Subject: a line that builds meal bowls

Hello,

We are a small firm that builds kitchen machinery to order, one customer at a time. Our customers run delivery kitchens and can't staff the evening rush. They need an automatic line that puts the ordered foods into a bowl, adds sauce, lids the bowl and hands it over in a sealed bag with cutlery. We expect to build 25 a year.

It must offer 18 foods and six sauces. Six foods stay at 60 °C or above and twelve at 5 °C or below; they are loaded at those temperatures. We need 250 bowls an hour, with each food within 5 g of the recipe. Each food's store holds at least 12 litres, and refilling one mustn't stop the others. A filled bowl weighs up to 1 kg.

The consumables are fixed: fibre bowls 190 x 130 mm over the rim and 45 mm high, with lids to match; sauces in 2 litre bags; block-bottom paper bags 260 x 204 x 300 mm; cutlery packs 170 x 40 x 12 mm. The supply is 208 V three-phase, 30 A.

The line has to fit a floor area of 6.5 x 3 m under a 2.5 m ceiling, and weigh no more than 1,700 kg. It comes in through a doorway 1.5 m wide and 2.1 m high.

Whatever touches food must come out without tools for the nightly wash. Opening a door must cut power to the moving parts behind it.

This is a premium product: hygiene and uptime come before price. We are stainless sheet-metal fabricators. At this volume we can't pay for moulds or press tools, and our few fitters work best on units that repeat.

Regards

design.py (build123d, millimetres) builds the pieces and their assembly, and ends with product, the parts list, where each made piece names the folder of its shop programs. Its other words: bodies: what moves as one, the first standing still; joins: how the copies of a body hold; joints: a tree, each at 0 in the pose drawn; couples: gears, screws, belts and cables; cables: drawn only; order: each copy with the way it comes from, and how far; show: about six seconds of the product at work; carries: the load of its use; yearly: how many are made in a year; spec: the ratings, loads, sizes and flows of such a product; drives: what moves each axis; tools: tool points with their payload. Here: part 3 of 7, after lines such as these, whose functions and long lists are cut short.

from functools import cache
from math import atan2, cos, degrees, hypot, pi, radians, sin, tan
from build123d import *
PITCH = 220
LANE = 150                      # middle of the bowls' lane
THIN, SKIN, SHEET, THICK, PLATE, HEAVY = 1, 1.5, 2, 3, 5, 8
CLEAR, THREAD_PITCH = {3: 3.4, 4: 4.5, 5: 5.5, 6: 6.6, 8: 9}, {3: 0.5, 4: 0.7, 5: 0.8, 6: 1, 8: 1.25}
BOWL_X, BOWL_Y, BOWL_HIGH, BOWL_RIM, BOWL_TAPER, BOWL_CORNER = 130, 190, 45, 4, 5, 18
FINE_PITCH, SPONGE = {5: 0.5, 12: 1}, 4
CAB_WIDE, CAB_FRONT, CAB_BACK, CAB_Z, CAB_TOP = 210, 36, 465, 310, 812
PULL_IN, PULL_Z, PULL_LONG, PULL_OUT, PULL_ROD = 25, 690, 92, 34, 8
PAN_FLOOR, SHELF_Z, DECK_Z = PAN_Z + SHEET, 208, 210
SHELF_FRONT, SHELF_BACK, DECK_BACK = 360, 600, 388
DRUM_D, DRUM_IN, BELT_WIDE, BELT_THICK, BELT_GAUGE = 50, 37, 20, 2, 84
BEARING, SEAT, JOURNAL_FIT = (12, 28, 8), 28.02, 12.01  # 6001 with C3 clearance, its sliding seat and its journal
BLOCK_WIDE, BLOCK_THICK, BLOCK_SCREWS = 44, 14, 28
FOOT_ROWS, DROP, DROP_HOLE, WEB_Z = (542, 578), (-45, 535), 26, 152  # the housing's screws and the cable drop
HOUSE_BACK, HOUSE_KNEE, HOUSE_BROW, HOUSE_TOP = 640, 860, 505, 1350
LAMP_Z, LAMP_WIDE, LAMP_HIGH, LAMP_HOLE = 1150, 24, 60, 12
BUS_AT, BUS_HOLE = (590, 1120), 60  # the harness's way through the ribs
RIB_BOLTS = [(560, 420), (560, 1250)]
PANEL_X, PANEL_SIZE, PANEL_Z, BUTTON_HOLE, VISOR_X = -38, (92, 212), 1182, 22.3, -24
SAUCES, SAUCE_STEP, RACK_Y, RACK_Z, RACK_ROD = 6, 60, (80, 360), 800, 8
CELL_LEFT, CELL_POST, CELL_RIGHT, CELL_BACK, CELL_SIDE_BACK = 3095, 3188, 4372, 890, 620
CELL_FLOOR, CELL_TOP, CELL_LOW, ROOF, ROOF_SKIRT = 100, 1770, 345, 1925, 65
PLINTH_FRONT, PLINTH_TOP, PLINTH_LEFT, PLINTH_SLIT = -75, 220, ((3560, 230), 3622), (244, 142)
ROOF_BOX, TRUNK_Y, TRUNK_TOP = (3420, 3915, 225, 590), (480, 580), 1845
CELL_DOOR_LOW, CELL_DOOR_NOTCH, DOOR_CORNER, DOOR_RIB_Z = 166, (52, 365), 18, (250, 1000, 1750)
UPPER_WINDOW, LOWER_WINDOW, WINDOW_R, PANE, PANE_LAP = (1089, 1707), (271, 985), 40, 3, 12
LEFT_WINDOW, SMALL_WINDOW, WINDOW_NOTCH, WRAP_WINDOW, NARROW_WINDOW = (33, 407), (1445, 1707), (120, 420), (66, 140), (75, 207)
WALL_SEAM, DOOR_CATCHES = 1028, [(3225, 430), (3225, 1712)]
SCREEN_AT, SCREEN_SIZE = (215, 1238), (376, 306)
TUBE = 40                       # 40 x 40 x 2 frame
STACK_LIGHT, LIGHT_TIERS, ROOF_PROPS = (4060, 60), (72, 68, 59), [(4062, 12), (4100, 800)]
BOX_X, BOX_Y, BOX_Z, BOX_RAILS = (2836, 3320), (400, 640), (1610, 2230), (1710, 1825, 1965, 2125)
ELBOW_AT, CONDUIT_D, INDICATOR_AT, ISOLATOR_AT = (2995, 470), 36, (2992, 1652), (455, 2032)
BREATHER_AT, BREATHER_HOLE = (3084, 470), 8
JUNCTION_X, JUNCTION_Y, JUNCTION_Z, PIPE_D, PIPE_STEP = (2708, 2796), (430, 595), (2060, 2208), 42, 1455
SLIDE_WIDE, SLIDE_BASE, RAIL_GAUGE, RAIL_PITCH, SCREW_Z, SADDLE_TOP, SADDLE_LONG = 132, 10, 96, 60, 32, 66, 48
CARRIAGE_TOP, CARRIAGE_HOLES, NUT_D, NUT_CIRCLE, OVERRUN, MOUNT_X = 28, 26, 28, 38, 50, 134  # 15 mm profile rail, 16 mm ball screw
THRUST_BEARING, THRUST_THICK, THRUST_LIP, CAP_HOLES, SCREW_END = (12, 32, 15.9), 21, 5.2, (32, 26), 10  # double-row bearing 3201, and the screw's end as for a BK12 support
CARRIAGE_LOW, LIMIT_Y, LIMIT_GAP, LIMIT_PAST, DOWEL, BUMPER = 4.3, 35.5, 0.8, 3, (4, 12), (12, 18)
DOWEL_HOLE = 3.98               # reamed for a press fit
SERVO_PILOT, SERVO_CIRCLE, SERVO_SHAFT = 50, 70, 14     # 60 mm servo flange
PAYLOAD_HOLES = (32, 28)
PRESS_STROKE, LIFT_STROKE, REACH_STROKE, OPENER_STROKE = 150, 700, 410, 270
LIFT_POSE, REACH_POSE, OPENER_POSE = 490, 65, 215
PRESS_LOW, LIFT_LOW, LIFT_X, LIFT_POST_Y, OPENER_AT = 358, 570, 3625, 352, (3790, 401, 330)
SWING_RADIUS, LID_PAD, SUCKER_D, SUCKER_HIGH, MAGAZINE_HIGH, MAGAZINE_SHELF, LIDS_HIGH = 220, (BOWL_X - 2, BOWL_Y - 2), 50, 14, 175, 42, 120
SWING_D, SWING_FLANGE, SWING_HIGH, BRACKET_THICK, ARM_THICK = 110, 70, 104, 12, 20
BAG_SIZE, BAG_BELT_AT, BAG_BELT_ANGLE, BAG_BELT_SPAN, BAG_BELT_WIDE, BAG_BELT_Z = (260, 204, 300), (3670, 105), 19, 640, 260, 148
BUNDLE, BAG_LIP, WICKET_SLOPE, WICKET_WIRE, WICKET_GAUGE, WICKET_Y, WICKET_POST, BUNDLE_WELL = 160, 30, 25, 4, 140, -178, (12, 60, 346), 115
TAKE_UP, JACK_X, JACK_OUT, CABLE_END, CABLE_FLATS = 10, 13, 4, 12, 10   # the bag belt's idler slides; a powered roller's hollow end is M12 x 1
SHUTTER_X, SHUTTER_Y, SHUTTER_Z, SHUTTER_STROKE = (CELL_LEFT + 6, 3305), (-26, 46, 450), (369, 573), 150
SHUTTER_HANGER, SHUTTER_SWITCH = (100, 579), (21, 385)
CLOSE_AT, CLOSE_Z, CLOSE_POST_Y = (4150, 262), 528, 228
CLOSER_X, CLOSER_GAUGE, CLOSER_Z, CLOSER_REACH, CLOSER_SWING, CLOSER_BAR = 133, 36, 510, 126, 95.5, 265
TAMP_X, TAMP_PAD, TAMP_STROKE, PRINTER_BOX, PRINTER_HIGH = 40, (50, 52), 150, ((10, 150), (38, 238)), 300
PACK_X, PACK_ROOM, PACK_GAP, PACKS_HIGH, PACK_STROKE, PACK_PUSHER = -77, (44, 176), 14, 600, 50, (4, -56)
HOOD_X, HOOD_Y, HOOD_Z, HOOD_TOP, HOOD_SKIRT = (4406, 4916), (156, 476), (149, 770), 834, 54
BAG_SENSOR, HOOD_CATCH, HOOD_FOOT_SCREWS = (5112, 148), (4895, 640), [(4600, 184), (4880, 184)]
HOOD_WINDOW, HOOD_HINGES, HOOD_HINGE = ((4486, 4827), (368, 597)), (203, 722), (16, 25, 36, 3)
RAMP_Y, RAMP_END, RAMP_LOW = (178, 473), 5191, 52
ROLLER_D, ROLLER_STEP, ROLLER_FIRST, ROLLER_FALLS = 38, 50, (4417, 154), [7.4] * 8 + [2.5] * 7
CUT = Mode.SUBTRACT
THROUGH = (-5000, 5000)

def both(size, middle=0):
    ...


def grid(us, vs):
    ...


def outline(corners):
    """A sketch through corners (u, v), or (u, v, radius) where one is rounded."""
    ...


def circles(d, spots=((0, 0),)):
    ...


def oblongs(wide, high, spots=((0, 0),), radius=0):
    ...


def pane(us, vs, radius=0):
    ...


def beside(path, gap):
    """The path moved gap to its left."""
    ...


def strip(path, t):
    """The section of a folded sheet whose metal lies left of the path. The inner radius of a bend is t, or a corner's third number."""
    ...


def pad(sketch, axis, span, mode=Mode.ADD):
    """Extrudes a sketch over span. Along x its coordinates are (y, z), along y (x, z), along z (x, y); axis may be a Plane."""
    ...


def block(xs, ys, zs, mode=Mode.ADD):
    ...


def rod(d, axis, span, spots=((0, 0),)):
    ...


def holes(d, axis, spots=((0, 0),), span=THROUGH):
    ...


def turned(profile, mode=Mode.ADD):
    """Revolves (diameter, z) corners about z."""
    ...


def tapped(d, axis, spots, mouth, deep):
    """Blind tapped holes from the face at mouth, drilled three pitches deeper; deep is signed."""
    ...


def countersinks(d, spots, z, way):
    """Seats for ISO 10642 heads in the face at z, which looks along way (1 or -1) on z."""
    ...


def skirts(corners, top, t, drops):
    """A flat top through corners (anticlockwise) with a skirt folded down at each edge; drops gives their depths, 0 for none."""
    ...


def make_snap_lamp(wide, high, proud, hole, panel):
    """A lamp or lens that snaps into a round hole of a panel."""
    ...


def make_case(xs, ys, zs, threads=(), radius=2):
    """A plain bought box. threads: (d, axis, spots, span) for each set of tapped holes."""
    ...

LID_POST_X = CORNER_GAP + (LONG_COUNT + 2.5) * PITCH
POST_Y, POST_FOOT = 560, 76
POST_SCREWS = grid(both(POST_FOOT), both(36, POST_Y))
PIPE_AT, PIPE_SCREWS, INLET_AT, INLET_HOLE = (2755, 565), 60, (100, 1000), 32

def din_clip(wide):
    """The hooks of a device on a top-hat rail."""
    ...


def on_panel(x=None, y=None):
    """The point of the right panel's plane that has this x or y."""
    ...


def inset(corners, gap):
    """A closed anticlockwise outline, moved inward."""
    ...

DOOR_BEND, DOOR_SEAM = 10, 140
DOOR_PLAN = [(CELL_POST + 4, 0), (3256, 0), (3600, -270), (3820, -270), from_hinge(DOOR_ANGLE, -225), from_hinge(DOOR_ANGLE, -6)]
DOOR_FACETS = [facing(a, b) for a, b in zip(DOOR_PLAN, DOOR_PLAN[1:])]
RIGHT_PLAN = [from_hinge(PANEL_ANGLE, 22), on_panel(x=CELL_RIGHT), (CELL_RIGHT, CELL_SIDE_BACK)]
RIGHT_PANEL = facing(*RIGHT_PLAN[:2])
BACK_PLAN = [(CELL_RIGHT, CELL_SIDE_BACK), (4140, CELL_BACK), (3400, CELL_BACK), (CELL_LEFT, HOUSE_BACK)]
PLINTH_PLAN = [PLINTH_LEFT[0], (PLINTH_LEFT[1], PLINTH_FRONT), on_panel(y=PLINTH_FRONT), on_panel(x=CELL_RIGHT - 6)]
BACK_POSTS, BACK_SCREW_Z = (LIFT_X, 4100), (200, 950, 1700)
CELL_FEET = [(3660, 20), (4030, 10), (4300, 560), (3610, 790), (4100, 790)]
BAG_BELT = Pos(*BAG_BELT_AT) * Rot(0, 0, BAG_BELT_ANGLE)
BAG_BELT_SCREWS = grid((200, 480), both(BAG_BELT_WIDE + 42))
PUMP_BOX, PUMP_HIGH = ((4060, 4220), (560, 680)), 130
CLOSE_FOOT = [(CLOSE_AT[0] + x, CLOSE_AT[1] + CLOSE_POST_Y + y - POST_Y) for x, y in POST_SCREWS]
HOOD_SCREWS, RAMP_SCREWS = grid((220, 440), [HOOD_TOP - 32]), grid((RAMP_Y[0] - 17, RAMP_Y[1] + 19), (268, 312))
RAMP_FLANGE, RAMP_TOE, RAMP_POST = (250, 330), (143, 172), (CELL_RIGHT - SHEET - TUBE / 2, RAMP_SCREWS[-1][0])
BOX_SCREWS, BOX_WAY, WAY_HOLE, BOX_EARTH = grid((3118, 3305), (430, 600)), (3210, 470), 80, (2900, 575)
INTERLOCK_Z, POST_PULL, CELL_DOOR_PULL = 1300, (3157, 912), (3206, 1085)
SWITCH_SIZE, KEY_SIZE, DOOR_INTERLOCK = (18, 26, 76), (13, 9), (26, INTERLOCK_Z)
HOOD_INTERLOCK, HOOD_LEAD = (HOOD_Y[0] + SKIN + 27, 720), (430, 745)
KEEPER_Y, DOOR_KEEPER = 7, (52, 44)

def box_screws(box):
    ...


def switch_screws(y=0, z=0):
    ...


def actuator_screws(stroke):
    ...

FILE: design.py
def shutter_actuator_screws():
    return [(SHUTTER_HANGER[0] + u, SHUTTER_HANGER[1] + v) for u, v in actuator_screws(SHUTTER_STROKE)]


def make_vacuum_pump():
    return make_case(*PUMP_BOX, (CELL_FLOOR, CELL_FLOOR + PUMP_HIGH), [(5, "z", box_screws(PUMP_BOX), (CELL_FLOOR, CELL_FLOOR + 10))], 8)


def make_interlock():
    """Its back lies on x = 0, and it senses toward -y or +y."""
    deep, wide, high = SWITCH_SIZE
    return make_case((0, deep), both(wide), both(high), [(4, "x", switch_screws(), (0, 10))])


def make_rod_actuator(stroke):
    """Its back lies on y = 0, and its rods run out toward -z."""
    with BuildPart() as part:
        pad(pane(both(40), (0, 38), 3), "z", (12, stroke + 92))
        holes(12.2, "z", grid(both(20), [20]), (0, stroke + 42))
        holes(4, "y", actuator_screws(stroke), (0, 9))
    return part.part


ROD_PLATE_SCREWS = grid(both(44), [20])


def make_actuator_rod(stroke):
    with BuildPart() as part:
        pad(oblongs(56, 28, [(0, 20)], 3), "z", (0, 10))
        rod(12, "z", (10, stroke + 40), grid(both(20), [20]))
        holes(4, "z", ROD_PLATE_SCREWS, (0, 10))
    return part.part


def shutter_screws():
    return [(CELL_LEFT + SHEET + v, SHUTTER_HANGER[0] + u) for u, v in ROD_PLATE_SCREWS]


def make_shutter():
    """It comes down between two bowls, and closes their way in and the door's notch; the slides may run only while it is down."""
    (left, right), (nose, front, rear), (y, top) = SHUTTER_X, SHUTTER_Y, SHUTTER_HANGER
    with BuildPart() as part:
        pad(strip([(left, rear), (left, front), (right - SKIN, front), (right - SKIN, nose)], SKIN), "z", SHUTTER_Z)
        pad(strip([(left + 30, top), (left, top), (left, top - 10)], SKIN), "y", both(64, y))
        holes(CLEAR[4], "z", shutter_screws())
    return part.part


def make_cell_floor():
    with BuildPart() as part:
        edge = inset([*PLINTH_PLAN[:3], RIGHT_PLAN[1], *BACK_PLAN[:2], (PLINTH_PLAN[0][0], CELL_BACK)], SHEET)
        pad(outline([(*c, 4) for c in edge]), "z", (CELL_FLOOR - HEAVY, CELL_FLOOR))
        holes(8, "z", CELL_FEET)
        holes(5, "z", [tuple((BAG_BELT * Pos(*s)).position)[:2] for s in BAG_BELT_SCREWS] + CLOSE_FOOT)
        holes(CLEAR[5], "z", box_screws(PUMP_BOX))
    return part.part


def make_foot():
    with BuildPart() as part:
        turned([(0, HEAVY - CELL_FLOOR), (60, HEAVY - CELL_FLOOR), (60, -84), (22, -72), (22, 0), (8, 0), (8, HEAVY), (0, HEAVY)])
    return part.part


def make_plinth():
    with BuildPart() as part:
        pad(strip(PLINTH_PLAN, SHEET), "z", (4, PLINTH_TOP))
        pad(pane(both(4, PLINTH_SLIT[0]), (PLINTH_SLIT[1], PLINTH_TOP + 5), 2), RIGHT_PANEL, (-5, 5), CUT)
    return part.part


def make_sill():
    with BuildPart() as part:
        pad(outline([(PLINTH_LEFT[1] - 24, 40), *PLINTH_PLAN[1:3], on_panel(y=-40), (on_panel(y=-40)[0] - 40, 40)]), "z", (PLINTH_TOP, PLINTH_TOP + THICK))
        pad(oblongs(2 * MAGAZINE_HALF, 2 * BUNDLE_WELL, [(BAG_X, BAG_MAGAZINE.position.Y)], 3), "z", THROUGH, CUT)  # the flat bags hang through it
    return part.part


def make_tube(long, bolts=(), taps=(), bolt=6):
    """Square tube along z. Bolts bear inside its -y wall, and are reached through the +y wall, which takes the taps."""
    with BuildPart() as part:
        pad(oblongs(TUBE, TUBE, radius=4) - oblongs(TUBE - 2 * SHEET, TUBE - 2 * SHEET, radius=2), "z", (0, long))
        if bolts:
            holes(CLEAR[bolt], "y", grid([0], bolts), (-TUBE, 0))
            holes(12, "y", grid([0], bolts), (0, TUBE))
        if taps:
            holes(4, "y", grid([0], taps), (0, TUBE))
        holes(6, "x", [(0, 60)], (0, TUBE))  # vent
    return part.part


def make_pipe(d, wall, long):
    with BuildPart() as part:
        turned([(d - 2 * wall, 0), (d, 0), (d, long), (d - 2 * wall, long)])
    return part.part


def make_post_foot():
    with BuildPart() as part:
        pad(pane(both(POST_FOOT + 24), (POST_Y - 28, SHELF_BACK), 4), "z", (SHELF_Z, SHELF_Z + PLATE))
        holes(CLEAR[5], "z", POST_SCREWS)
    return part.part


def make_cell_left_wall():
    with BuildPart() as part:
        pad(strip([(CELL_LEFT, HOUSE_BACK - 2), (CELL_LEFT, 0), (CELL_POST, 0), (CELL_POST, 44)], SHEET), "z", (SHELF_Z, CELL_TOP))
        block((0, 5000), (-10, CAB_BACK), (0, CELL_LOW), CUT)
        block((0, 5000), (BOX_Y[0] - 1, 1000), (BOX_Z[0], ROOF), CUT)
        holes(BUS_HOLE, "x", [BUS_AT])
        holes(CLEAR[5], "x", RIB_BOLTS)
        holes(CLEAR[4], "x", switch_screws(*DOOR_INTERLOCK), (CELL_POST - 5, CELL_POST))
        holes(CLEAR[4], "x", switch_screws(*SHUTTER_SWITCH) + shutter_actuator_screws(), (CELL_LEFT, CELL_LEFT + 5))
        holes(PULL_ROD + 0.2, "y", grid(POST_PULL[:1], both(PULL_LONG, POST_PULL[1])))
    return part.part


def make_box_shelf():
    with BuildPart() as part:
        pad(pane((CELL_LEFT + SHEET, BOX_X[1]), (BOX_Y[0], HOUSE_BACK - 4), 3), "z", (BOX_Z[0] - PLATE, BOX_Z[0]))
        holes(5, "z", BOX_SCREWS)
        holes(WAY_HOLE, "z", [BOX_WAY])
    return part.part


def make_cell_right_wall(upper):
    with BuildPart() as part:
        pad(strip(RIGHT_PLAN[:2] + [(CELL_RIGHT, CELL_SIDE_BACK - 2)], SHEET), "z", (WALL_SEAM + 1, ROOF - SKIN) if upper else (CELL_FLOOR - HEAVY, WALL_SEAM))
        block((0, 5000), (-100, RIGHT_PLAN[1][1] + 4), (0, PLINTH_TOP), CUT)
        for zs in (UPPER_WINDOW, LOWER_WINDOW):
            pad(pane(NARROW_WINDOW, zs, 55), RIGHT_PANEL, (-5, 5), CUT)
        wall = (CELL_RIGHT - 5, CELL_RIGHT + 5)
        pad(pane((RAMP_Y[0] + 2, RAMP_Y[1] - 2), (125, 520), 10), "x", wall, CUT)  # the bags' way out
        holes(4, "x", HOOD_SCREWS, wall)
        holes(16, "x", [HOOD_LEAD], wall)
        holes(CLEAR[5], "x", RAMP_SCREWS, wall)
    return part.part


def make_cell_back():
    with BuildPart() as part:
        pad(strip([(CELL_RIGHT - 1, CELL_SIDE_BACK + 2), *BACK_PLAN[1:3], (CELL_LEFT + 12, HOUSE_BACK + 8)], SHEET), "z", (CELL_FLOOR - HEAVY, ROOF - ROOF_SKIRT - 1))
        block((0, ROOF_BOX[1]), (0, 1000), (CELL_TOP, ROOF), CUT)
        holes(CLEAR[4], "y", grid(BACK_POSTS, BACK_SCREW_Z))
    return part.part


def make_cell_ceiling():
    front = beside([(CELL_LEFT + SHEET, 0), *DOOR_PLAN[1:]], SHEET + 2)
    rear = beside([*RIGHT_PLAN[:2], *BACK_PLAN], SHEET)
    notch = [(CELL_LEFT + 28, BOX_Y[1] + 14), (BOX_X[1] + 2, BOX_Y[1] + 14), (BOX_X[1] + 2, BOX_Y[0] - 2), (CELL_LEFT + SHEET, BOX_Y[0] - 2)]
    post = [(CELL_LEFT + SHEET, SHEET, 3), (CELL_POST - 5, SHEET), (CELL_POST - 5, 46), (CELL_POST + 3, 46), (CELL_POST + 3, SHEET + 2)]
    with BuildPart() as part:
        pad(outline([*post, *front[1:], rear[0], (*rear[1], 3), rear[2], (*rear[3], 3), (*rear[4], 3), *notch]), "z", (CELL_TOP - THICK, CELL_TOP))
        holes(24, "z", [*ROOF_PROPS, STACK_LIGHT])
    return part.part


def make_roof_box():
    left, right, front, back = ROOF_BOX
    drop = ROOF - CELL_TOP
    with BuildPart() as part:
        skirts([(left, front), (right, front), (right, CELL_BACK - 4), (left + 280, CELL_BACK - 4), (left, back)], ROOF, SKIN, [drop, 0, drop, drop, drop])
    return part.part


def make_roof_trunk():
    """The low cover between the electrical box and the roof box."""
    front, back = TRUNK_Y
    with BuildPart() as part:
        pad(strip([(back, CELL_TOP), (back, TRUNK_TOP), (front, TRUNK_TOP), (front, CELL_TOP)], SKIN), "x", (BOX_X[1] + 3, ROOF_BOX[0] - 1))
    return part.part


def make_roof_cap():
    left, front = ROOF_BOX[1] + 1, ROOF_BOX[2]
    outer = beside([*RIGHT_PLAN[:2], *BACK_PLAN[:2], (left, CELL_BACK)], -SKIN - 0.5)
    with BuildPart() as part:
        skirts([(left, front), (4027, -30), *outer], ROOF, SKIN, [ROOF_SKIRT, ROOF_SKIRT + 30, *[ROOF_SKIRT] * 4, 0])
        holes(BUTTON_HOLE, "z", [STACK_LIGHT])
    return part.part


def lower_left_window(lap=0):
    (left, right), (low, high), (step, knee) = LEFT_WINDOW, LOWER_WINDOW, WINDOW_NOTCH
    return outline([(left - lap, high + lap, WINDOW_R), (left - lap, knee - lap, WINDOW_R), (step - lap, knee - lap, WINDOW_R), (step - lap, low - lap, WINDOW_R),
                    (right + lap, low - lap, WINDOW_R), (right + lap, high + lap, WINDOW_R)])


SCREEN_SCREWS = grid(both(SCREEN_SIZE[0] - 14, SCREEN_AT[0]), both(SCREEN_SIZE[1] - 80, SCREEN_AT[1]))


def cut_wrapped_windows():
    _, _, middle, slant, right = DOOR_FACETS
    for zs in (UPPER_WINDOW, LOWER_WINDOW):
        pad(pane((WRAP_WINDOW[0], 280), zs, WINDOW_R), middle, (-5, 5), CUT)
        pad(pane((-60, 230), zs), slant, (-40, 10), CUT)
        pad(pane((-60, WRAP_WINDOW[1]), zs, WINDOW_R), right, (-5, 5), CUT)


def make_door_stile():
    # The door's hinge side, butt-welded on and ground flush, as the windows wrap round two bends
    edge = (Vector(*DOOR_PLAN[5]) - Vector(*DOOR_PLAN[4])).length
    with BuildPart() as part:
        pad(strip([along_door(3, DOOR_SEAM), (*DOOR_PLAN[4], DOOR_BEND), DOOR_PLAN[5]], SHEET), "z", (CELL_DOOR_LOW, CELL_TOP))
        pad(oblongs(2 * DOOR_CORNER, 2 * DOOR_CORNER, [(edge, CELL_DOOR_LOW)]) - circles(2 * DOOR_CORNER, [(edge - DOOR_CORNER, CELL_DOOR_LOW + DOOR_CORNER)]), DOOR_FACETS[4], (-5, 5), CUT)
        cut_wrapped_windows()
    return part.part


def make_cell_door():
    left, (u, z) = DOOR_FACETS[1], CELL_DOOR_NOTCH
    with BuildPart() as part:
        pad(strip([*[(*p, DOOR_BEND) for p in DOOR_PLAN[:4]], along_door(3, DOOR_SEAM)], SHEET), "z", (CELL_DOOR_LOW, CELL_TOP))
        pad(outline([(-200, 0), (u + 30, 0), (u + 30, CELL_DOOR_LOW), (u, CELL_DOOR_LOW, DOOR_CORNER), (u, z, DOOR_CORNER), (-200, z)]), left, (-20, 60), CUT)
        pad(pane(LEFT_WINDOW, SMALL_WINDOW, WINDOW_R) + lower_left_window(), left, (-5, 5), CUT)
        pad(oblongs(SCREEN_SIZE[0] - 29, SCREEN_SIZE[1] - 29, [SCREEN_AT], 4) + circles(CLEAR[3], SCREEN_SCREWS), left, (-5, 5), CUT)
        cut_wrapped_windows()
        holes(PULL_ROD + 0.2, "y", grid(CELL_DOOR_PULL[:1], both(PULL_LONG, CELL_DOOR_PULL[1])))
        holes(LAMP_HOLE, "y", DOOR_CATCHES)
    return part.part


def along_door(facet, along):
    p = DOOR_FACETS[facet].from_local_coords((along, 0, 0))
    return p.X, p.Y


def make_door_catch():
    with BuildPart() as part:
        add(make_snap_lamp(24, 72, 2, LAMP_HOLE, SHEET))
        rod(LAMP_HOLE - 2, "z", (-KEEPER_Y, 0))  # the pot magnet
    return part.part


def make_door_rib():
    plan = [along_door(1, 70), *DOOR_PLAN[2:5], along_door(4, 190)]
    outer, inner = beside(plan, SHEET), beside(plan, 36)
    with BuildPart() as part:
        pad(outline([outer[0], *[(*p, DOOR_BEND) for p in outer[1:-1]], outer[-1], *[(*p, 5) for p in inner[::-1]]]), "z", (0, THICK))
    return part.part


def make_pane(us, vs, radius):
    """A flat pane behind a window; its outer face lies on z = 0."""
    with BuildPart() as part:
        pad(pane((us[0] - PANE_LAP, us[1] + PANE_LAP), (vs[0] - PANE_LAP, vs[1] + PANE_LAP), radius), "z", (-PANE, 0))
    return part.part


def make_notched_pane():
    with BuildPart() as part:
        pad(lower_left_window(PANE_LAP), "z", (-PANE, 0))
    return part.part


def make_wrapped_pane(zs):
    plan = beside([along_door(2, WRAP_WINDOW[0] - PANE_LAP), *DOOR_PLAN[3:5], along_door(4, WRAP_WINDOW[1] + PANE_LAP)], SHEET)
    with BuildPart() as part:
        pad(strip([(*p, DOOR_BEND - PANE) for p in plan], PANE), "z", (zs[0] - PANE_LAP, zs[1] + PANE_LAP))
    return part.part


def make_screen():
    with BuildPart() as part:
        pad(oblongs(*SCREEN_SIZE, [SCREEN_AT], 3), "z", (0, 7))
        pad(oblongs(SCREEN_SIZE[0] - 30, SCREEN_SIZE[1] - 30, [SCREEN_AT], 4), "z", (-42, 0))
        pad(oblongs(SCREEN_SIZE[0] - 22, SCREEN_SIZE[1] - 22, [SCREEN_AT]), "z", (5, 7), CUT)
        holes(3, "z", SCREEN_SCREWS, (0, 5))
    return part.part


def make_screen_glass():
    with BuildPart() as part:
        pad(oblongs(SCREEN_SIZE[0] - 25, SCREEN_SIZE[1] - 25, [SCREEN_AT]), "z", (5, 6.5))
    return part.part


def make_light_foot():
    with BuildPart() as part:
        add(make_snap_lamp(60, 60, 6, BUTTON_HOLE, SKIN))
        turned([(0, 0), (66, 0), (66, 8), (44, 25), (0, 25)])
    return part.part


def make_light_tier(high):
    with BuildPart() as part:
        turned([(0, 0), (60, 0), (60, high, 2), (0, high)])
    return part.part


# ================================================================ electrical box and its feed
BOX_MIDDLE = sum(BOX_X) / 2
BOX_COVER_SCREWS = grid(both(400, BOX_MIDDLE), (BOX_Z[0] + 16, BOX_Z[1] - 16))
ELBOW_R, CONDUIT_Z = 40, BOX_Z[0] - 55
CONDUIT_TURNS = [(0, 40), (228, -90), (450, -17), (0, 40), (300, 17), (0, 30)]   # (radius, degrees) of an arc, or (0, length) of a straight


def make_box_shell():
    with BuildPart() as part:
        pad(strip([(BOX_X[0], BOX_Y[1]), (BOX_X[0], BOX_Y[0], 4), (BOX_X[1], BOX_Y[0], 4), (BOX_X[1], BOX_Y[1])], SKIN), "z", BOX_Z)
        holes(BUTTON_HOLE, "y", [INDICATOR_AT])
        holes(CLEAR[3], "x", grid(ISOLATOR_AT[:1], both(100, ISOLATOR_AT[1])), (BOX_MIDDLE, 5000))
        holes(10, "x", [ISOLATOR_AT], (BOX_MIDDLE, 5000))
    return part.part


def make_box_cap(top):
    z, way = (BOX_Z[1], -1) if top else (BOX_Z[0], 1)
    with BuildPart() as part:
        pad(strip([(BOX_Y[1] - 40, z), (BOX_Y[1], z), (BOX_Y[1], z + way * 28)][::way], THICK), "x", (BOX_X[0] + SKIN, BOX_X[1] - SKIN))
        pad(outline([(BOX_X[0] + SKIN, BOX_Y[1] - 30), (BOX_X[0] + SKIN, BOX_Y[0] + SKIN, 4), (BOX_X[1] - SKIN, BOX_Y[0] + SKIN, 4), (BOX_X[1] - SKIN, BOX_Y[1] - 30)]), "z", (z, z + way * THICK))
        holes(4, "y", BOX_COVER_SCREWS)
        if not top:
            holes(CLEAR[5], "z", BOX_SCREWS)
            holes(5, "z", [BOX_EARTH])
            holes(WAY_HOLE, "z", [BOX_WAY])
            holes(32, "z", [ELBOW_AT])
            holes(BREATHER_HOLE, "z", [BREATHER_AT])
    return part.part


def make_box_cover():
    with BuildPart() as part:
        pad(pane(BOX_X, BOX_Z, 4), "y", (BOX_Y[1], BOX_Y[1] + SKIN))
        holes(CLEAR[4], "y", BOX_COVER_SCREWS)
        pad(oblongs(180, 6, grid(both(220, BOX_MIDDLE), [*range(1680, 1750, 14), *range(2070, 2170, 14)]), 3), "y", THROUGH, CUT)
    return part.part


def make_din_device(wide, high, deep):
    with BuildPart() as part:
        pad(oblongs(wide, high, radius=2), "y", (7.5, deep))
        din_clip(min(wide - 4, 40))
    return part.part


def make_isolator():
    """Its base lies on z = 0; the handle runs along x."""
    with BuildPart() as part:
        pad(oblongs(112, 30, radius=4), "z", (0, 4))
        pad(pane(both(84), (3, 42), 7) - pane(both(60), (12, 28), 4), "y", both(20))
        holes(CLEAR[3], "z", grid(both(100), [0]))
        holes(8, "z", span=(0, 9))
    return part.part


def make_isolator_switch():
    """It lies inside the wall; its shaft passes out to the handle."""
    with BuildPart() as part:
        pad(oblongs(108, 70, radius=4), "z", (-60, -SKIN))
        rod(8, "z", (-SKIN, 8))
        holes(3, "z", grid(both(100), [0]), (-SKIN - 8, 0))
    return part.part


def make_indicator():
    with BuildPart() as part:
        add(make_snap_lamp(40, 40, 3, BUTTON_HOLE, SKIN))
        pad(oblongs(96, 74, radius=5), "z", (0, 22))
    return part.part


def conduit_path():
    with BuildLine() as path:
        at, way = Vector(ELBOW_AT[0] - ELBOW_R, CONDUIT_Z), Vector(-1, 0)
        for radius, size in CONDUIT_TURNS:
            if radius:
                centre = at + way.rotate(Axis.Z, 90 if size > 0 else -90) * radius
                ThreePointArc(at, *[centre + (at - centre).rotate(Axis.Z, size * share) for share in (0.5, 1)])
                at, way = centre + (at - centre).rotate(Axis.Z, size), way.rotate(Axis.Z, size)
            else:
                Line(at, at + way * size)
                at += way * size
    return Plane.XZ.offset(-ELBOW_AT[1]).location * Wire(path.line.edges())


def make_conduit():
    path = conduit_path()
    with BuildPart() as part:
        sweep(Plane(path @ 0, z_dir=path % 0).location * (circles(CONDUIT_D) - circles(CONDUIT_D - 7)), path)
    return part.part


def make_elbow():
    """Its origin is in the box's floor; the conduit leaves toward -x."""
    drop = BOX_Z[0] - CONDUIT_Z
    with BuildPart() as part:
        turned([(27, ELBOW_R - drop), (44, ELBOW_R - drop), (44, 0), (31.8, 0), (31.8, THICK), (32.8, THICK), (31, THICK + 6), (27, THICK + 6)])
        revolve(Pos(0, 0, ELBOW_R - drop) * (circles(44) - circles(27)), Axis((-ELBOW_R, 0, ELBOW_R - drop), (0, 1, 0)), 90)
        pad(circles(56, [(0, -drop)]) - circles(CONDUIT_D, [(0, -drop)]), "x", (-ELBOW_R - 26, -ELBOW_R))
    return part.part


def make_junction_box():
    end = conduit_path() @ 1
    with BuildPart() as part:
        pad(pane(JUNCTION_X, JUNCTION_Y, 6), "z", JUNCTION_Z)
        pad(pane((JUNCTION_X[0] + 3, JUNCTION_X[1] - 3), (JUNCTION_Y[0] + 3, JUNCTION_Y[1] - 3), 3), "z", (JUNCTION_Z[0] + 24, JUNCTION_Z[1] - 3), CUT)
        rod(46, "z", (JUNCTION_Z[0] - 18, JUNCTION_Z[0]), [(end.X, end.Y)])
        holes(CONDUIT_D, "z", [(end.X, end.Y)], (0, JUNCTION_Z[0] + 30))
        holes(PIPE_D, "z", [PIPE_AT], (0, JUNCTION_Z[0] + 20))
        holes(30, "z", [PIPE_AT], (0, JUNCTION_Z[0] + 30))
    return part.part


def make_pipe_foot():
    with BuildPart() as part:
        pad(oblongs(PIPE_SCREWS + 26, 56, radius=6), "z", (0, PLATE))
        holes(DROP_HOLE, "z")
        holes(5, "z", grid(both(PIPE_SCREWS), [0]))
    return part.part

# ================================================================ outfeed
ROLLERS = [(ROLLER_FIRST[0] + k * ROLLER_STEP, ROLLER_FIRST[1] - sum(ROLLER_FALLS[:k])) for k in range(len(ROLLER_FALLS) + 1)]
CARD_X, CARD_Z, CARD_SCREWS = (4572, 4667), (56, 94), grid((4622, 4655), [86])


def make_hood_lid():
    with BuildPart() as part:
        skirts([(CELL_RIGHT, HOOD_Y[0] - 4), (HOOD_X[1] + 12, HOOD_Y[0] - 4), (HOOD_X[1] + 12, HOOD_Y[1] + 24), (CELL_RIGHT, HOOD_Y[1] + 24)], HOOD_TOP, SKIN, [HOOD_SKIRT] * 4)
        holes(CLEAR[4], "x", HOOD_SCREWS, (CELL_RIGHT, CELL_RIGHT + 5))
    return part.part


def make_hood_wall():
    with BuildPart() as part:
        pad(strip([(HOOD_X[1], HOOD_Y[0] + 20), (HOOD_X[1], HOOD_Y[1] + SKIN), (CELL_RIGHT + 8, HOOD_Y[1] + SKIN)], SKIN), "z", (172, HOOD_TOP - SKIN))
        block((HOOD_X[1] - 5, 5200), (0, 1000), (0, 520), CUT)
        holes(CLEAR[3], "y", HOOD_FOOT_SCREWS)
        holes(CLEAR[4], "x", switch_screws(*HOOD_INTERLOCK))
    return part.part


def make_hood_door():
    with BuildPart() as part:
        pad(strip([(HOOD_X[0], HOOD_Y[0] + 15), (HOOD_X[0], HOOD_Y[0]), (HOOD_X[1], HOOD_Y[0]), (HOOD_X[1], HOOD_Y[0] + 15)], SKIN), "z", HOOD_Z)
        pad(pane(*HOOD_WINDOW, 45), "y", THROUGH, CUT)
    return part.part


def make_ramp_side(far):
    """It hangs by its flange, and its toe bears on the cell's wall."""
    y, way = (RAMP_Y[1], 1) if far else (RAMP_Y[0], -1)
    top = [(RAMP_END, 195, 3), (4460, 195)] if far else [(RAMP_END, 101, 3), (4850, 130), (4800, 160), (4460, 185)]
    with BuildPart() as part:
        pad(outline([(CELL_RIGHT + 7, RAMP_TOE[1]), (CELL_RIGHT, RAMP_TOE[1]), (CELL_RIGHT, RAMP_TOE[0]), (CELL_RIGHT + 7, RAMP_TOE[0]), (4665, RAMP_LOW), (RAMP_END, RAMP_LOW, 3), *top,
                     (4400, RAMP_FLANGE[1]), (CELL_RIGHT + 7, RAMP_FLANGE[1])]), "y", (y, y + way * THICK))
        pad(strip([(CELL_RIGHT, y + way * (26 + 4 * far)), (CELL_RIGHT, y), (CELL_RIGHT + 10, y)][::way], THICK), "z", RAMP_FLANGE)
        holes(CLEAR[6], "y", ROLLERS)
        holes(CLEAR[5], "x", RAMP_SCREWS)
        if far:
            pad(pane(both(CABLE_FLATS + 0.2, ROLLER_FIRST[0]), (RAMP_LOW, ROLLER_FIRST[1] + CABLE_END / 2)), "y", THROUGH, CUT)  # holds the motor roller's flats
            holes(LAMP_HOLE, "y", [BAG_SENSOR])
            holes(3, "y", HOOD_FOOT_SCREWS)
        else:
            holes(CLEAR[3], "y", CARD_SCREWS)
    return part.part


def make_ramp_bar():
    """Backs the cell's wall behind the ramp's near side; a post backs the far side."""
    with BuildPart() as part:
        pad(pane((RAMP_Y[0] - 26, RAMP_Y[0]), (CELL_FLOOR, RAMP_FLANGE[1]), 2), "x", (CELL_RIGHT - SHEET - HEAVY, CELL_RIGHT - SHEET))
        holes(5, "x", RAMP_SCREWS[:2])
    return part.part


def make_ramp_stop():
    with BuildPart() as part:
        pad(outline([(RAMP_Y[0], RAMP_LOW + 3), (RAMP_Y[1], RAMP_LOW + 3), (RAMP_Y[1], 173), (385, 173), (RAMP_Y[0], 98)]), "x", (RAMP_END - THICK, RAMP_END))
    return part.part


def make_axle(long):
    """A conveyor roller's axle, along z from 0."""
    with BuildPart() as part:
        turned([(6, 0), (12, 0), (12, 12.2), (18, 12.2), (18, long - 12.2), (12, long - 12.2), (12, long), (6, long), (6, long - 14), (0, long - 14), (0, 14), (6, 14)])
    return part.part


def make_motor_axle(long):
    """A powered roller's axle: the lead leaves through its far end, whose flats take the torque."""
    with BuildPart() as part:
        add(make_axle(long))
        turned([(6, long - 1.5), (16, long - 1.5), (16, long), (CABLE_END, long), (CABLE_END, long + 12), (6, long + 12)])
        pad(oblongs(4, 20, grid(both(CABLE_FLATS + 4), [0])), "z", (long, long + 12), CUT)
    return part.part


def make_roller(d, long):
    with BuildPart() as part:
        turned([(12.2, 2), (d, 2), (d, long - 2), (12.2, long - 2), (12.2, long - 12), (d - 4, long - 12), (d - 4, 12), (12.2, 12)])
    return part.part


def make_bag_belt_bed():
    half, top = BAG_BELT_WIDE / 2 + 7, BAG_BELT_Z + DRUM_D / 2
    with BuildPart() as part:
        pad(strip([(half + 24, CELL_FLOOR + SHEET), (half, CELL_FLOOR + SHEET), (half, top), (-half, top), (-half, CELL_FLOOR + SHEET), (-half - 24, CELL_FLOOR + SHEET)], SHEET), "x", (-18, BAG_BELT_SPAN + 18))
        for xs, feet in (((-30, 32), (-30, 160)), ((BAG_BELT_SPAN - 32, 700), (520, 700))):
            block(xs, both(400), (top - 6, top + 1), CUT)
            block(feet, both(400), (0, CELL_FLOOR + 6), CUT)
        pad(oblongs(TAKE_UP + CLEAR[6], CLEAR[6], [(0, BAG_BELT_Z)], CLEAR[6]), "y", THROUGH, CUT)
        holes(CLEAR[6], "y", [(BAG_BELT_SPAN, BAG_BELT_Z)])
        pad(pane((BAG_BELT_SPAN - CABLE_END / 2, 700), both(CABLE_FLATS + 0.2, BAG_BELT_Z)), "y", (0, 400), CUT)  # holds the drum motor's flats
        holes(CLEAR[5], "z", BAG_BELT_SCREWS)
    return part.part


def make_take_up_lug():
    """Its jack screw pushes the idler's screw along the slot, to tension the belt and to track it."""
    with BuildPart() as part:
        pad(pane((0, 11), both(18)), "z", (0, HEAVY))
        holes(4, "z", [(JACK_OUT, 0)])
    return part.part


def make_bag():
    long, wide, high = BAG_SIZE
    with BuildPart() as part:
        block(both(long), both(wide), (0, high))
        block(both(long - 1), both(wide - 1), (0.5, high), CUT)
    return part.part


def make_closed_bag():
    long, wide, high = BAG_SIZE
    with BuildPart() as part:
        half = [(wide / 2, 0), (wide / 2, 0.45 * high), (2, CLOSER_Z - CLOSER_REACH - BAG_FLOOR - 4), (2, high - 50)]
        pad(outline(half + [(-y, z) for y, z in half[::-1]]), "x", both(long))
    return part.part


MAGAZINE_HALF = BAG_SIZE[0] / 2 + 4
WICKET_LEGS = grid(both(2 * MAGAZINE_HALF + WICKET_POST[0]), [WICKET_Y])


def make_bag_magazine():
    """Flat bags hang in it, facing the opener; y = 0 is its mouth."""
    with BuildPart() as part:
        pad(strip([(-MAGAZINE_HALF, 210), (-MAGAZINE_HALF, 0), (MAGAZINE_HALF, 0), (MAGAZINE_HALF, 210)], SHEET), "y", (-190, -2))
        block(both(400), (-BUNDLE_WELL, 0), (0, 6), CUT)
    return part.part


def make_flat_bags():
    """They hang on the wicket's two prongs by a lip of their front wall, and slide down to the hooks; the first one's foot is at the belt.
    The lip holds that wall while the opener draws the other away, and tears off as the belt takes the filled bag."""
    slope, low, bar = tan(radians(WICKET_SLOPE)), BAG_FLOOR + 2 - SILL_TOP, WICKET_POST[2] + WICKET_WIRE / 2
    high, rise, hook = BAG_SIZE[2] + BAG_LIP, BUNDLE * slope, WICKET_POST[2] + (WICKET_Y + 3) * slope
    with BuildPart() as part:
        pad(outline([(-8, low), (-8, low + high), (-8 - BUNDLE, low + high + rise), (-8 - BUNDLE, low + rise)]), "x", both(BAG_SIZE[0]))
        for x in both(WICKET_GAUGE):
            pad(outline([(WICKET_Y, WICKET_POST[2]), (-3, hook), (-3, hook + 18), (-9, hook + 18), (-9, hook + 8), (WICKET_Y, WICKET_POST[2] + WICKET_WIRE)]), "x", both(WICKET_WIRE, x))
        pad(oblongs(WICKET_WIRE, WICKET_WIRE, [(WICKET_Y, bar)]), "x", both(2 * WICKET_LEGS[1][0] + WICKET_POST[0]))
        rod(WICKET_WIRE, "z", (bar - 90, bar), WICKET_LEGS)
    return part.part


# ================================================================ closing station, about the bag that stands in it
CLOSE_TOP = CLOSE_Z + PLATE
CLOSER_SCREWS, HORN_SCREWS = grid((25, 49), [0]), grid(both(16), [0])
TAMP_Z, PACK_FRONT, PACK_BACK = CLOSE_TOP + 12, *both(PACK_ROOM[0] + 2 * SKIN, PACK_X)


def closer_screws():
    return [(CLOSER_X + x, y) for x, _ in CLOSER_SCREWS for y in both(CLOSER_GAUGE)]


def pack_pusher_screws():
    return [(PACK_PUSHER[0] + v, PACK_PUSHER[1] + u) for u, v in actuator_screws(PACK_STROKE)]


def blade_screws():
    return [(PACK_PUSHER[1] + u, CLOSE_TOP + v) for u, v in ROD_PLATE_SCREWS]


def make_closing_shelf():
    left, right, front, rear = PACK_FRONT - SKIN, CLOSER_X + 62, -92, CLOSE_POST_Y + TUBE / 2
    with BuildPart() as part:
        pad(outline([(left, front, 3), (right, front, 6), (right, 48), (right - 40, 88), (right - 40, rear, 6), (-TUBE, rear), (left, 98)]), "z", (CLOSE_Z, CLOSE_TOP))
        pad(oblongs(TAMP_PAD[0] + 6, TAMP_PAD[1] + 6, [(TAMP_X, 0)], 3), "z", THROUGH, CUT)
        holes(CLEAR[4], "z", closer_screws() + pack_pusher_screws())
        holes(CLEAR[5], "z", box_screws(PRINTER_BOX))
    return part.part


def make_closer_servo():
    """About its axis; x = 0 is the far face of the arm on its horn."""
    top = CLOSE_Z - CLOSER_Z
    with BuildPart() as part:
        pad(pane(both(32), (-20, top), 2), "x", (13, 61))
        holes(8.2, "x", span=(13, 21))
        holes(4, "z", CLOSER_SCREWS, (top - 7, top))
    return part.part


def make_closer_horn():
    with BuildPart() as part:
        rod(24, "x", (PLATE, 12.5))
        rod(8, "x", (PLATE, 21))
        holes(4, "x", HORN_SCREWS, (PLATE, 12.5))
    return part.part


def make_closer_arm():
    """Two of them swing their bars down and in, and pinch the bag's mouth to an upright fin."""
    tip = CLOSER_REACH + 5.5
    with BuildPart() as part:
        pad(outline([(-14, -14, 10), (14, -14), (tip, -5.5, 4), (tip, 5.5, 4), (14, 14), (-14, 14, 10)]), "x", (0, PLATE))
        holes(CLEAR[4], "x", HORN_SCREWS)
    return part.part


def make_label_printer():
    """It peels each label onto the tamp's pad."""
    top = CLOSE_TOP + PRINTER_HIGH
    with BuildPart() as part:
        add(make_case(*PRINTER_BOX, (CLOSE_TOP, top), [(5, "z", box_screws(PRINTER_BOX), (CLOSE_TOP, CLOSE_TOP + 10))], 8))
        pad(pane(both(40, TAMP_X), (-20, PRINTER_BOX[1][0] + 8), 4), "z", (TAMP_Z + 45, top))
        block(both(TAMP_PAD[0] - 10, TAMP_X), (TAMP_PAD[1] / 2 + 2, PRINTER_BOX[1][0] + 1), (TAMP_Z - 4, TAMP_Z - 1))
        holes(12.2, "z", [(TAMP_X, 0)], (TAMP_Z, TAMP_Z + TAMP_STROKE + 95))
    return part.part


def make_label_tamp():
    """The notch in its pad wraps the label over the pinched mouth, which seals the bag."""
    half = TAMP_PAD[1] / 2
    with BuildPart() as part:
        pad(outline([(-half, TAMP_Z), (6 - half, TAMP_Z), (-2, TAMP_Z + 12), (-2, TAMP_Z + 22), (2, TAMP_Z + 22), (2, TAMP_Z + 12), (half - 6, TAMP_Z), (half, TAMP_Z), (half, TAMP_Z + 35), (-half, TAMP_Z + 35)]),
            "x", both(TAMP_PAD[0], TAMP_X))
        rod(12, "z", (TAMP_Z + 35, TAMP_Z + TAMP_STROKE + 90), [(TAMP_X, 0)])
    return part.part


def make_utensil_magazine():
    """Holds 50 wrapped cutlery packs of 170 x 40 x 12; the lowest passes under its front."""
    half = PACK_ROOM[1] / 2 + SKIN
    with BuildPart() as part:
        pad(strip([(PACK_FRONT, 20 - half), (PACK_FRONT, -half), (PACK_BACK, -half), (PACK_BACK, half), (PACK_FRONT, half), (PACK_FRONT, half - 20)], SKIN), "z", (CLOSE_TOP, CLOSE_TOP + PACKS_HIGH))
        pad(oblongs(12, 2 * half + 2, grid((PACK_FRONT, PACK_BACK), [0])), "z", (CLOSE_TOP, CLOSE_TOP + PACK_GAP), CUT)
    return part.part


def make_utensil_blade():
    """Pushes the lowest pack off the shelf into the open bag, and bears the others meanwhile."""
    nose, top = PACK_BACK + 2 * SKIN, CLOSE_TOP + PACK_GAP - 4 - SKIN
    with BuildPart() as part:
        pad(strip([(nose, CLOSE_TOP + 0.5), (nose, top), (PACK_PUSHER[0], top), (PACK_PUSHER[0], CLOSE_TOP + 32)], SKIN), "y", both(PACK_ROOM[1] - 8))
        holes(CLEAR[4], "x", blade_screws())
    return part.part


# ================================================================ ball-screw slide: x along the travel from its start, z up from the base plate
SCREW_LEAD = 10


class Slide:
    """place: its frame in the line. pose: where the saddle stands. fixings: the holes by which the base is mounted, and their size. carriage: the length of one."""

    def __init__(self, name, place, stroke, pose, fixings, hole, carriage=60):
        self.name, self.place, self.stroke, self.pose, self.fixings, self.hole, self.carriage = name, place, stroke, pose, fixings, hole, carriage
        count = int((stroke + 70) // RAIL_PITCH)
        self.rail_holes = [stroke / 2 + (k - count / 2) * RAIL_PITCH for k in range(count + 1)]
        self.rail = both(stroke + 2 * max(carriage / 2 + 10, 22 - self.rail_holes[0]), stroke / 2)
        self.rail_screws = grid(self.rail_holes, both(RAIL_GAUGE))
        self.dowels = grid((self.rail[0] + 10, self.rail[1] - 10), [(RAIL_GAUGE + 15 + DOWEL[0]) / 2])  # one rail is pushed against them, and the saddle sets the other
        self.limits = grid(both(stroke + carriage + 2 * LIMIT_PAST, stroke / 2), [LIMIT_Y])  # the steel carriage passes over them, 5 before the saddle meets a bumper
        self.block_screws = grid((-OVERRUN - BLOCK_THICK / 2, stroke + OVERRUN + THRUST_THICK / 2), both(BLOCK_SCREWS)) + grid([stroke + MOUNT_X - 6], both(72))


def standing(x, y, z):
    return Plane((x, y, z), x_dir=(0, 0, 1), z_dir=(0, -1, 0)).location


PICK_X = LID_POST_X + PITCH
REACH_X = PICK_X - 10           # here the fixed finger passes the bowl's rim
LIFT_FACE = LIFT_POST_Y - TUBE / 2 - SLIDE_BASE
REACH_FACE = LIFT_FACE - SADDLE_TOP - SLIDE_BASE
PAYLOAD = grid(both(PAYLOAD_HOLES[0]), both(PAYLOAD_HOLES[1]))
PRESS = Slide("press", standing(LID_POST_X, POST_Y - TUBE / 2 - SLIDE_BASE, PRESS_LOW), PRESS_STROKE, PRESS_STROKE, grid((-20, 90, 180), [0]), 6, 80)
LIFT = Slide("lift", standing(LIFT_X, LIFT_FACE, LIFT_LOW), LIFT_STROKE, LIFT_POSE, grid((-20, 230, 480, 730), [0]), 6)
REACH = Slide("reach", Pos(REACH_X, REACH_FACE, LIFT_LOW + LIFT_POSE) * Rot(90, 0, 0), REACH_STROKE, REACH_POSE, [(LIFT_X - REACH_X + v, u) for u, v in PAYLOAD], CLEAR[6])
OPENER = Slide("opener", Pos(*OPENER_AT) * Rot(0, 0, 90), OPENER_STROKE, OPENER_POSE, grid((90, 275), both(44)), CLEAR[5])
NUT_SCREWS = grid(both(NUT_CIRCLE * cos(pi / 4)), both(NUT_CIRCLE * cos(pi / 4)))
SERVO_HOLES = grid(both(SERVO_CIRCLE * cos(pi / 4)), both(SERVO_CIRCLE * cos(pi / 4)))
CARRIAGE_SCREWS = [(x, y + v) for y in both(RAIL_GAUGE) for x, v in grid(both(CARRIAGE_HOLES), both(CARRIAGE_HOLES))]
BUMPER_AT, CAP_SCREWS = (-16, 26), grid(both(CAP_HOLES[0]), both(CAP_HOLES[1]))
DRIP_SCREWS = grid(both(REACH_STROKE - 60, REACH_STROKE / 2) + (REACH_STROKE / 2,), [5 - SLIDE_WIDE / 2])


def across(x, way=1):
    """The place of a piece whose z runs along the screw and whose y points up."""
    return Plane((x, 0, SCREW_Z), x_dir=(0, way, 0), z_dir=(way, 0, 0)).location


def make_slide_base(slide):
    with BuildPart() as part:
        pad(pane((-OVERRUN - BLOCK_THICK, slide.stroke + MOUNT_X), both(SLIDE_WIDE), 4), "z", (-SLIDE_BASE, 0))
        holes(4, "z", slide.rail_screws)
        countersinks(5, slide.block_screws, -SLIDE_BASE, -1)
        holes(slide.hole, "z", slide.fixings)
        holes(DOWEL_HOLE, "z", slide.dowels)
        holes(5, "z", slide.limits)  # M5 x 0.5
        if slide is REACH:
            holes(3, "z", DRIP_SCREWS)
    return part.part


def make_drip_tray():
    """Under the reach, it keeps the grease of screw and rails off bowls and bags."""
    low = -SLIDE_WIDE / 2 - 4
    with BuildPart() as part:
        pad(strip([(low + 6, SADDLE_TOP - 4), (low, SADDLE_TOP - 4), (low, 0), (low + 13.5, 0)], THIN), "x", REACH.rail)
        holes(CLEAR[3], "z", DRIP_SCREWS, (0, THIN))
    return part.part


def make_profile_rail(slide):
    with BuildPart() as part:
        pad(pane(both(15), (0, 15)) - oblongs(4, 3, grid(both(15), [9])), "x", slide.rail)
        holes(CLEAR[4], "z", grid(slide.rail_holes, [0]))
        holes(7.5, "z", grid(slide.rail_holes, [0]), (10, 15))
    return part.part


def make_carriage(slide):
    with BuildPart() as part:
        pad(pane(both(34), (CARRIAGE_LOW, CARRIAGE_TOP)) - (pane(both(15.1), (0, 15.1)) - oblongs(3.9, 2.9, grid(both(15), [9]))), "x", both(slide.carriage))
        holes(4, "z", grid(both(CARRIAGE_HOLES), both(CARRIAGE_HOLES)), (CARRIAGE_TOP - 7.5, CARRIAGE_TOP))
    return part.part


def make_saddle():
    """Bridges both carriages and holds the ball nut."""
    low, high, wing, half = 10 - SCREW_Z, SADDLE_TOP - SCREW_Z, CARRIAGE_TOP - SCREW_Z, SLIDE_WIDE / 2
    right = [(22, low, 2), (22, wing, 6.5), (half, wing, 1), (half, wing + 10, 1), (22, wing + 10, 6.5), (22, high, 2)]
    with BuildPart() as part:
        pad(outline(right + [(-u, v, r) for u, v, r in right[::-1]]), "z", both(SADDLE_LONG))
        holes(NUT_D, "z")
        tapped(5, "z", NUT_SCREWS, SADDLE_LONG / 2, -12)
        tapped(6, "y", [(v, u) for u, v in PAYLOAD], high, -11)
        holes(CLEAR[4], "y", [(v, u) for u, v in CARRIAGE_SCREWS])
    return part.part


def block_outline():
    return outline([(-22, -SCREW_Z), (22, -SCREW_Z), (22, 32, 3), (-22, 32, 3)])


def make_screw_block():
    """The idle end: its bearing floats in the seat. z = 0 is the face toward the saddle."""
    _, outside, wide = BEARING
    with BuildPart() as part:
        pad(block_outline(), "z", (-BLOCK_THICK, 0))
        holes(SEAT, "z", span=(-wide - 0.5, 0))
        holes(outside - 5, "z")
        tapped(5, "y", grid(both(BLOCK_SCREWS), [-BLOCK_THICK / 2]), -SCREW_Z, 12)
    return part.part


THRUST_SEAT, THRUST_BORE = THRUST_BEARING[1] + 0.02, THRUST_BEARING[1] - 6


def make_thrust_block():
    """The fixed end: its cap clamps the bearing's outer ring, and a nut the inner. z = 0 is the face toward the motor."""
    with BuildPart() as part:
        pad(block_outline(), "z", (-THRUST_THICK, 0))
        holes(THRUST_SEAT, "z", span=(THRUST_LIP - THRUST_THICK, 0))
        holes(THRUST_BORE, "z")
        tapped(4, "z", CAP_SCREWS, 0, -8)
        tapped(5, "y", grid(both(BLOCK_SCREWS), [-THRUST_THICK / 2]), -SCREW_Z, 12)
    return part.part


def make_thrust_cap():
    with BuildPart() as part:
        pad(oblongs(44, 42, radius=4), "z", (0, THICK))
        holes(THRUST_BORE, "z")
        holes(CLEAR[4], "z", CAP_SCREWS)
    return part.part


def lock_nut_x(stroke):
    return stroke + OVERRUN + THRUST_LIP + THRUST_BEARING[2]


def make_servo_mount():
    with BuildPart() as part:
        pad(outline([(-43, -SCREW_Z), (43, -SCREW_Z), (43, -10), (32, 32, 3), (-32, 32, 3), (-43, -10)]), "z", (-12, 0))
        holes(SERVO_PILOT, "z")
        holes(5, "z", SERVO_HOLES)
        tapped(5, "y", grid(both(72), [-6]), -SCREW_Z, 12)
    return part.part


def make_ball_screw(stroke):
    bore, shoulder, nut = BEARING[0], stroke + OVERRUN + THRUST_LIP, lock_nut_x(stroke)
    with BuildPart() as part:
        turned([(0, -OVERRUN - 9), (bore, -OVERRUN - 9), (bore, -OVERRUN), (16, -OVERRUN), (16, shoulder), (bore, shoulder), (bore, nut + 7), (SCREW_END, nut + 7), (SCREW_END, nut + 27), (0, nut + 27)])
    return part.part


def make_ball_nut():
    """Its flange lies on z = 0."""
    with BuildPart() as part:
        turned([(16.1, -36), (NUT_D - 0.04, -36), (NUT_D - 0.04, 0), (48, 0), (48, 10), (16.1, 10)])
        pad(oblongs(10, 50, grid(both(50), [0])), "z", THROUGH, CUT)
        holes(CLEAR[5], "z", NUT_SCREWS)
    return part.part


def make_coupling():
    with BuildPart() as part:
        turned([(SCREW_END, 0), (30, 0), (30, 38), (SERVO_SHAFT - 0.02, 38), (SERVO_SHAFT - 0.02, 19), (SCREW_END, 19)])
    return part.part


def make_servo(long):
    with BuildPart() as part:
        pad(oblongs(60, 60, radius=5), "z", (0, 7))
        pad(oblongs(60, 60) - oblongs(22, 22, grid(both(60), both(60)), 4), "z", (7, long))
        rod(SERVO_PILOT - 0.04, "z", (-3, 0))
        block(both(22), (29, 42), (long - 50, long - 12))  # plugs
        holes(SERVO_SHAFT + 0.2, "z", span=(-3, 30.2))
        holes(SERVO_SHAFT + 6.2, "z", span=(23.8, 30.2))
        holes(CLEAR[5], "z", SERVO_HOLES)
    return part.part


# ---------------------------------------------------------------- lid arm: about its swing axis, z = 0 on the bracket's underside
SWING_Y = LANE + SWING_RADIUS
SWING_AT = Pos(LID_POST_X, SWING_Y, PRESS_LOW + PRESS_STROKE - 70)
SWING_WEB = POST_Y - TUBE / 2 - SLIDE_BASE - SADDLE_TOP - SWING_Y
SWING_SCREWS, ARM_SCREWS, PAD_SCREWS = grid(both(68), both(68)), grid(both(36), both(36)), grid([0], both(90, -SWING_RADIUS))
ARM_TOP = -4
ARM_LOW = ARM_TOP - ARM_THICK
LID_MAGAZINE = Pos(LID_POST_X + SWING_RADIUS, SWING_Y, DECK_Z)
MAGAZINE_RODS = [*grid(both(BOWL_Y + 2 + RACK_ROD), both(72)), *grid([0], both(BOWL_X + 2 + RACK_ROD))]


def make_swing_bracket():
    half = SWING_D / 2 + 5
    with BuildPart() as part:
        pad(strip([(-half, 0), (SWING_WEB, 0, 2 * BRACKET_THICK), (SWING_WEB, 98)], BRACKET_THICK), "x", both(2 * half))
        holes(SWING_FLANGE + 2, "z")
        countersinks(5, SWING_SCREWS, 0, -1)
        holes(CLEAR[6], "y", [(v, 70 + u) for u, v in PAYLOAD])
    return part.part


def make_swing_actuator():
    """Its cross-roller bearing takes the press's 400 N at the arm's end, 88 N m."""
    bore, foot = SWING_FLANGE + 0.2, BRACKET_THICK
    with BuildPart() as part:
        turned([(bore, foot), (SWING_D, foot), (SWING_D, 60), (SWING_D - 14, 66), (SWING_D - 14, SWING_HIGH), (0, SWING_HIGH), (0, 34.2), (bore + 10, 34.2), (bore + 10, 25.8), (bore, 25.8)])
        holes(5, "z", SWING_SCREWS, (foot, foot + 10))
    return part.part


def make_swing_flange():
    with BuildPart() as part:
        turned([(0, ARM_TOP), (SWING_FLANGE, ARM_TOP), (SWING_FLANGE, 26), (SWING_FLANGE + 10, 26), (SWING_FLANGE + 10, 34), (0, 34)])
        holes(6, "z", ARM_SCREWS, (ARM_TOP, ARM_TOP + 12))
    return part.part


def make_lid_arm():
    root, tip = SWING_FLANGE / 2, -SWING_RADIUS - 58
    with BuildPart() as part:
        pad(outline([(-root, root, 24), (-root, -root), (-18, tip, 10), (18, tip, 10), (root, -root), (root, root, 24)]), "z", (ARM_LOW, ARM_TOP))
        holes(CLEAR[6], "z", ARM_SCREWS)
        holes(CLEAR[4], "z", PAD_SCREWS)
        holes(6, "z", [(0, -SWING_RADIUS)])
    return part.part


def pad_outline():
    return oblongs(*LID_PAD, radius=BOWL_CORNER + BOWL_RIM) - circles(SUCKER_D + 6)


def make_lid_pad():
    """Presses the lid all round the bowl's rim; the vacuum cup stands in its middle."""
    with BuildPart() as part:
        pad(pad_outline(), "z", (-HEAVY, 0))
        holes(4, "z", [(x, y + SWING_RADIUS) for x, y in PAD_SCREWS])
    return part.part


def make_pad_facing():
    """Takes up the half millimetre by which the pad tilts under load."""
    with BuildPart() as part:
        pad(pad_outline(), "z", (-SPONGE, 0))
    return part.part


def make_magazine_plate():
    with BuildPart() as part:
        pad(oblongs(BOWL_Y + 32, BOWL_X + 32, radius=12), "z", (0, THICK))
    return part.part


def make_magazine_shelf():
    """Holds the last lid within the press's stroke."""
    with BuildPart() as part:
        pad(oblongs(BOWL_Y + 2 + RACK_ROD, BOWL_X + 2 + RACK_ROD, radius=12), "z", (MAGAZINE_SHELF, MAGAZINE_SHELF + THICK))
        holes(RACK_ROD + 0.1, "z", MAGAZINE_RODS)
    return part.part
